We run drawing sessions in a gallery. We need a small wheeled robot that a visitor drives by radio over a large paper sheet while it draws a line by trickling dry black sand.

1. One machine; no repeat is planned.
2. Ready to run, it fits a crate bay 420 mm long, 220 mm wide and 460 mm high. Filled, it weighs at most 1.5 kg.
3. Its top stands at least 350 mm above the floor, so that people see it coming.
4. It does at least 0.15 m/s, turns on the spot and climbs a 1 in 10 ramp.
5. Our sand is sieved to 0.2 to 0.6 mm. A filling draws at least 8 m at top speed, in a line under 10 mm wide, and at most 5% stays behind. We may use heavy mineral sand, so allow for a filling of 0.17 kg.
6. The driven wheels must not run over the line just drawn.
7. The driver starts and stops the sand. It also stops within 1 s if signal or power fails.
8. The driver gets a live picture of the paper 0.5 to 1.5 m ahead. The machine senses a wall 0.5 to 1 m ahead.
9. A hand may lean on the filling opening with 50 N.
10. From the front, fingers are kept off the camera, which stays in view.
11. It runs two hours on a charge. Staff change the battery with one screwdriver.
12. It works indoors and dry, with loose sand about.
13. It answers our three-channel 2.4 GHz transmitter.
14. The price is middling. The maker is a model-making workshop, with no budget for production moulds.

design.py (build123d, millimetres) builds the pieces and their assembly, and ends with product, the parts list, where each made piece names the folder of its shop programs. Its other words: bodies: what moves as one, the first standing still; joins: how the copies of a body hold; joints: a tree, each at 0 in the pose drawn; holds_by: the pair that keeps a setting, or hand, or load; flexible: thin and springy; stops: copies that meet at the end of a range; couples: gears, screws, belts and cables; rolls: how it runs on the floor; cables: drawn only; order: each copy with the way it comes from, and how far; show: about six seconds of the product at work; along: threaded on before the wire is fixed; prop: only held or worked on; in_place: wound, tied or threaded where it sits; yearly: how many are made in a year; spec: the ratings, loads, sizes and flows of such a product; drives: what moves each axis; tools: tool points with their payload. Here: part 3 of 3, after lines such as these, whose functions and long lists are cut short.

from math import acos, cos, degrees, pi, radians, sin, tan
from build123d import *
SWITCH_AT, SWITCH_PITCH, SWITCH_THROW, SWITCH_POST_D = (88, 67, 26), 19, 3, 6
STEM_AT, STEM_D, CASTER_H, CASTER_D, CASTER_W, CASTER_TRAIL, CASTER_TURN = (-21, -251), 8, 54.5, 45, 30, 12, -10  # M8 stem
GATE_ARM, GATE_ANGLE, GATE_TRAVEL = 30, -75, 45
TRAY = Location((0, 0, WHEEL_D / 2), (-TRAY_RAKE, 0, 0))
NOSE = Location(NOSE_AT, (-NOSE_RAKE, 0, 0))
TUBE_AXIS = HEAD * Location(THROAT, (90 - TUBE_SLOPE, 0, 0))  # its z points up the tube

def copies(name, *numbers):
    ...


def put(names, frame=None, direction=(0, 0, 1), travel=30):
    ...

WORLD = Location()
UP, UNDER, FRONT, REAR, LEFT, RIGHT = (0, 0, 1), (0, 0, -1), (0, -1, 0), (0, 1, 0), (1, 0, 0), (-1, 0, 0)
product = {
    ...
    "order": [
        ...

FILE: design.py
        put(["Main switch-1", "Switch slider-1"], TRAY, UP, 20),
        put(copies("Switch screw", 1, 2), TRAY, UP, 15),
        put(copies("Riser nut", 1, 2), NOSE, UP, 25),
        put("@nose", NOSE, FRONT, 30),
        put(copies("Riser bolt", 1, 2), NOSE, FRONT, 35),
        put("@head", WORLD, FRONT, 25),
        put("Drop tube-1", TUBE_AXIS, UNDER, 55),
        put(copies("Tube screw", 1, 2), TRAY, UNDER, 12),
        put(["Gate servo-1", "Servo shaft-1"], TRAY, UP, 30),
        put(copies("Servo screw", 1, 2), TRAY, UP, 25),
        put("Servo horn-1", TRAY, UNDER, 10),
        put("Gate blade-1", TRAY, UNDER, 10),
        put(["Horn screw-1", "Blade screw-1"], TRAY, UNDER, 10),
        put("Radio receiver-1", TRAY, UP, 40),
        put("@deck", TRAY, UP, 60),
        put(copies("Deck screw", 1, 2, 3, 4), TRAY, UNDER, 15),
        put("@carrier", TRAY, UP, 20),
        put("Main board-1", TRAY, UP, 20),
        put(copies("Board screw", 1, 2, 3, 4), TRAY, UP, 30),
        put("Battery-1", TRAY, FRONT, 78),
        put("Battery stop-1", TRAY, FRONT, 40),
        put("Stop screw-1", TRAY, UP, 15),
        {"put": ["Sand-1"], "in_place": "poured"}],
    "show": [
        {"move": {"switch": SWITCH_THROW}, "seconds": 0.4},
        {"move": {"gate": GATE_TRAVEL, "roll": 20, "caster swivel": -CASTER_TURN}, "seconds": 0.4},
        {"move": {"roll": 300}, "seconds": 2},
        {"move": {"gate": 0}, "seconds": 0.4},
        {"move": {"roll": 230, "caster swivel": 180 - CASTER_TURN}, "seconds": 1},
        {"move": {"roll": 0}, "seconds": 1.8}],
    "spec": {"size": [203, 356, 406], "volts": 7.2, "watts": 5, "run_hours": 2,
             "loads": [{"on": "Hopper-1", "newtons": 50, "way": list(UNDER)}],  # a hand that leans on it while filling
             "grams": 1170},
}
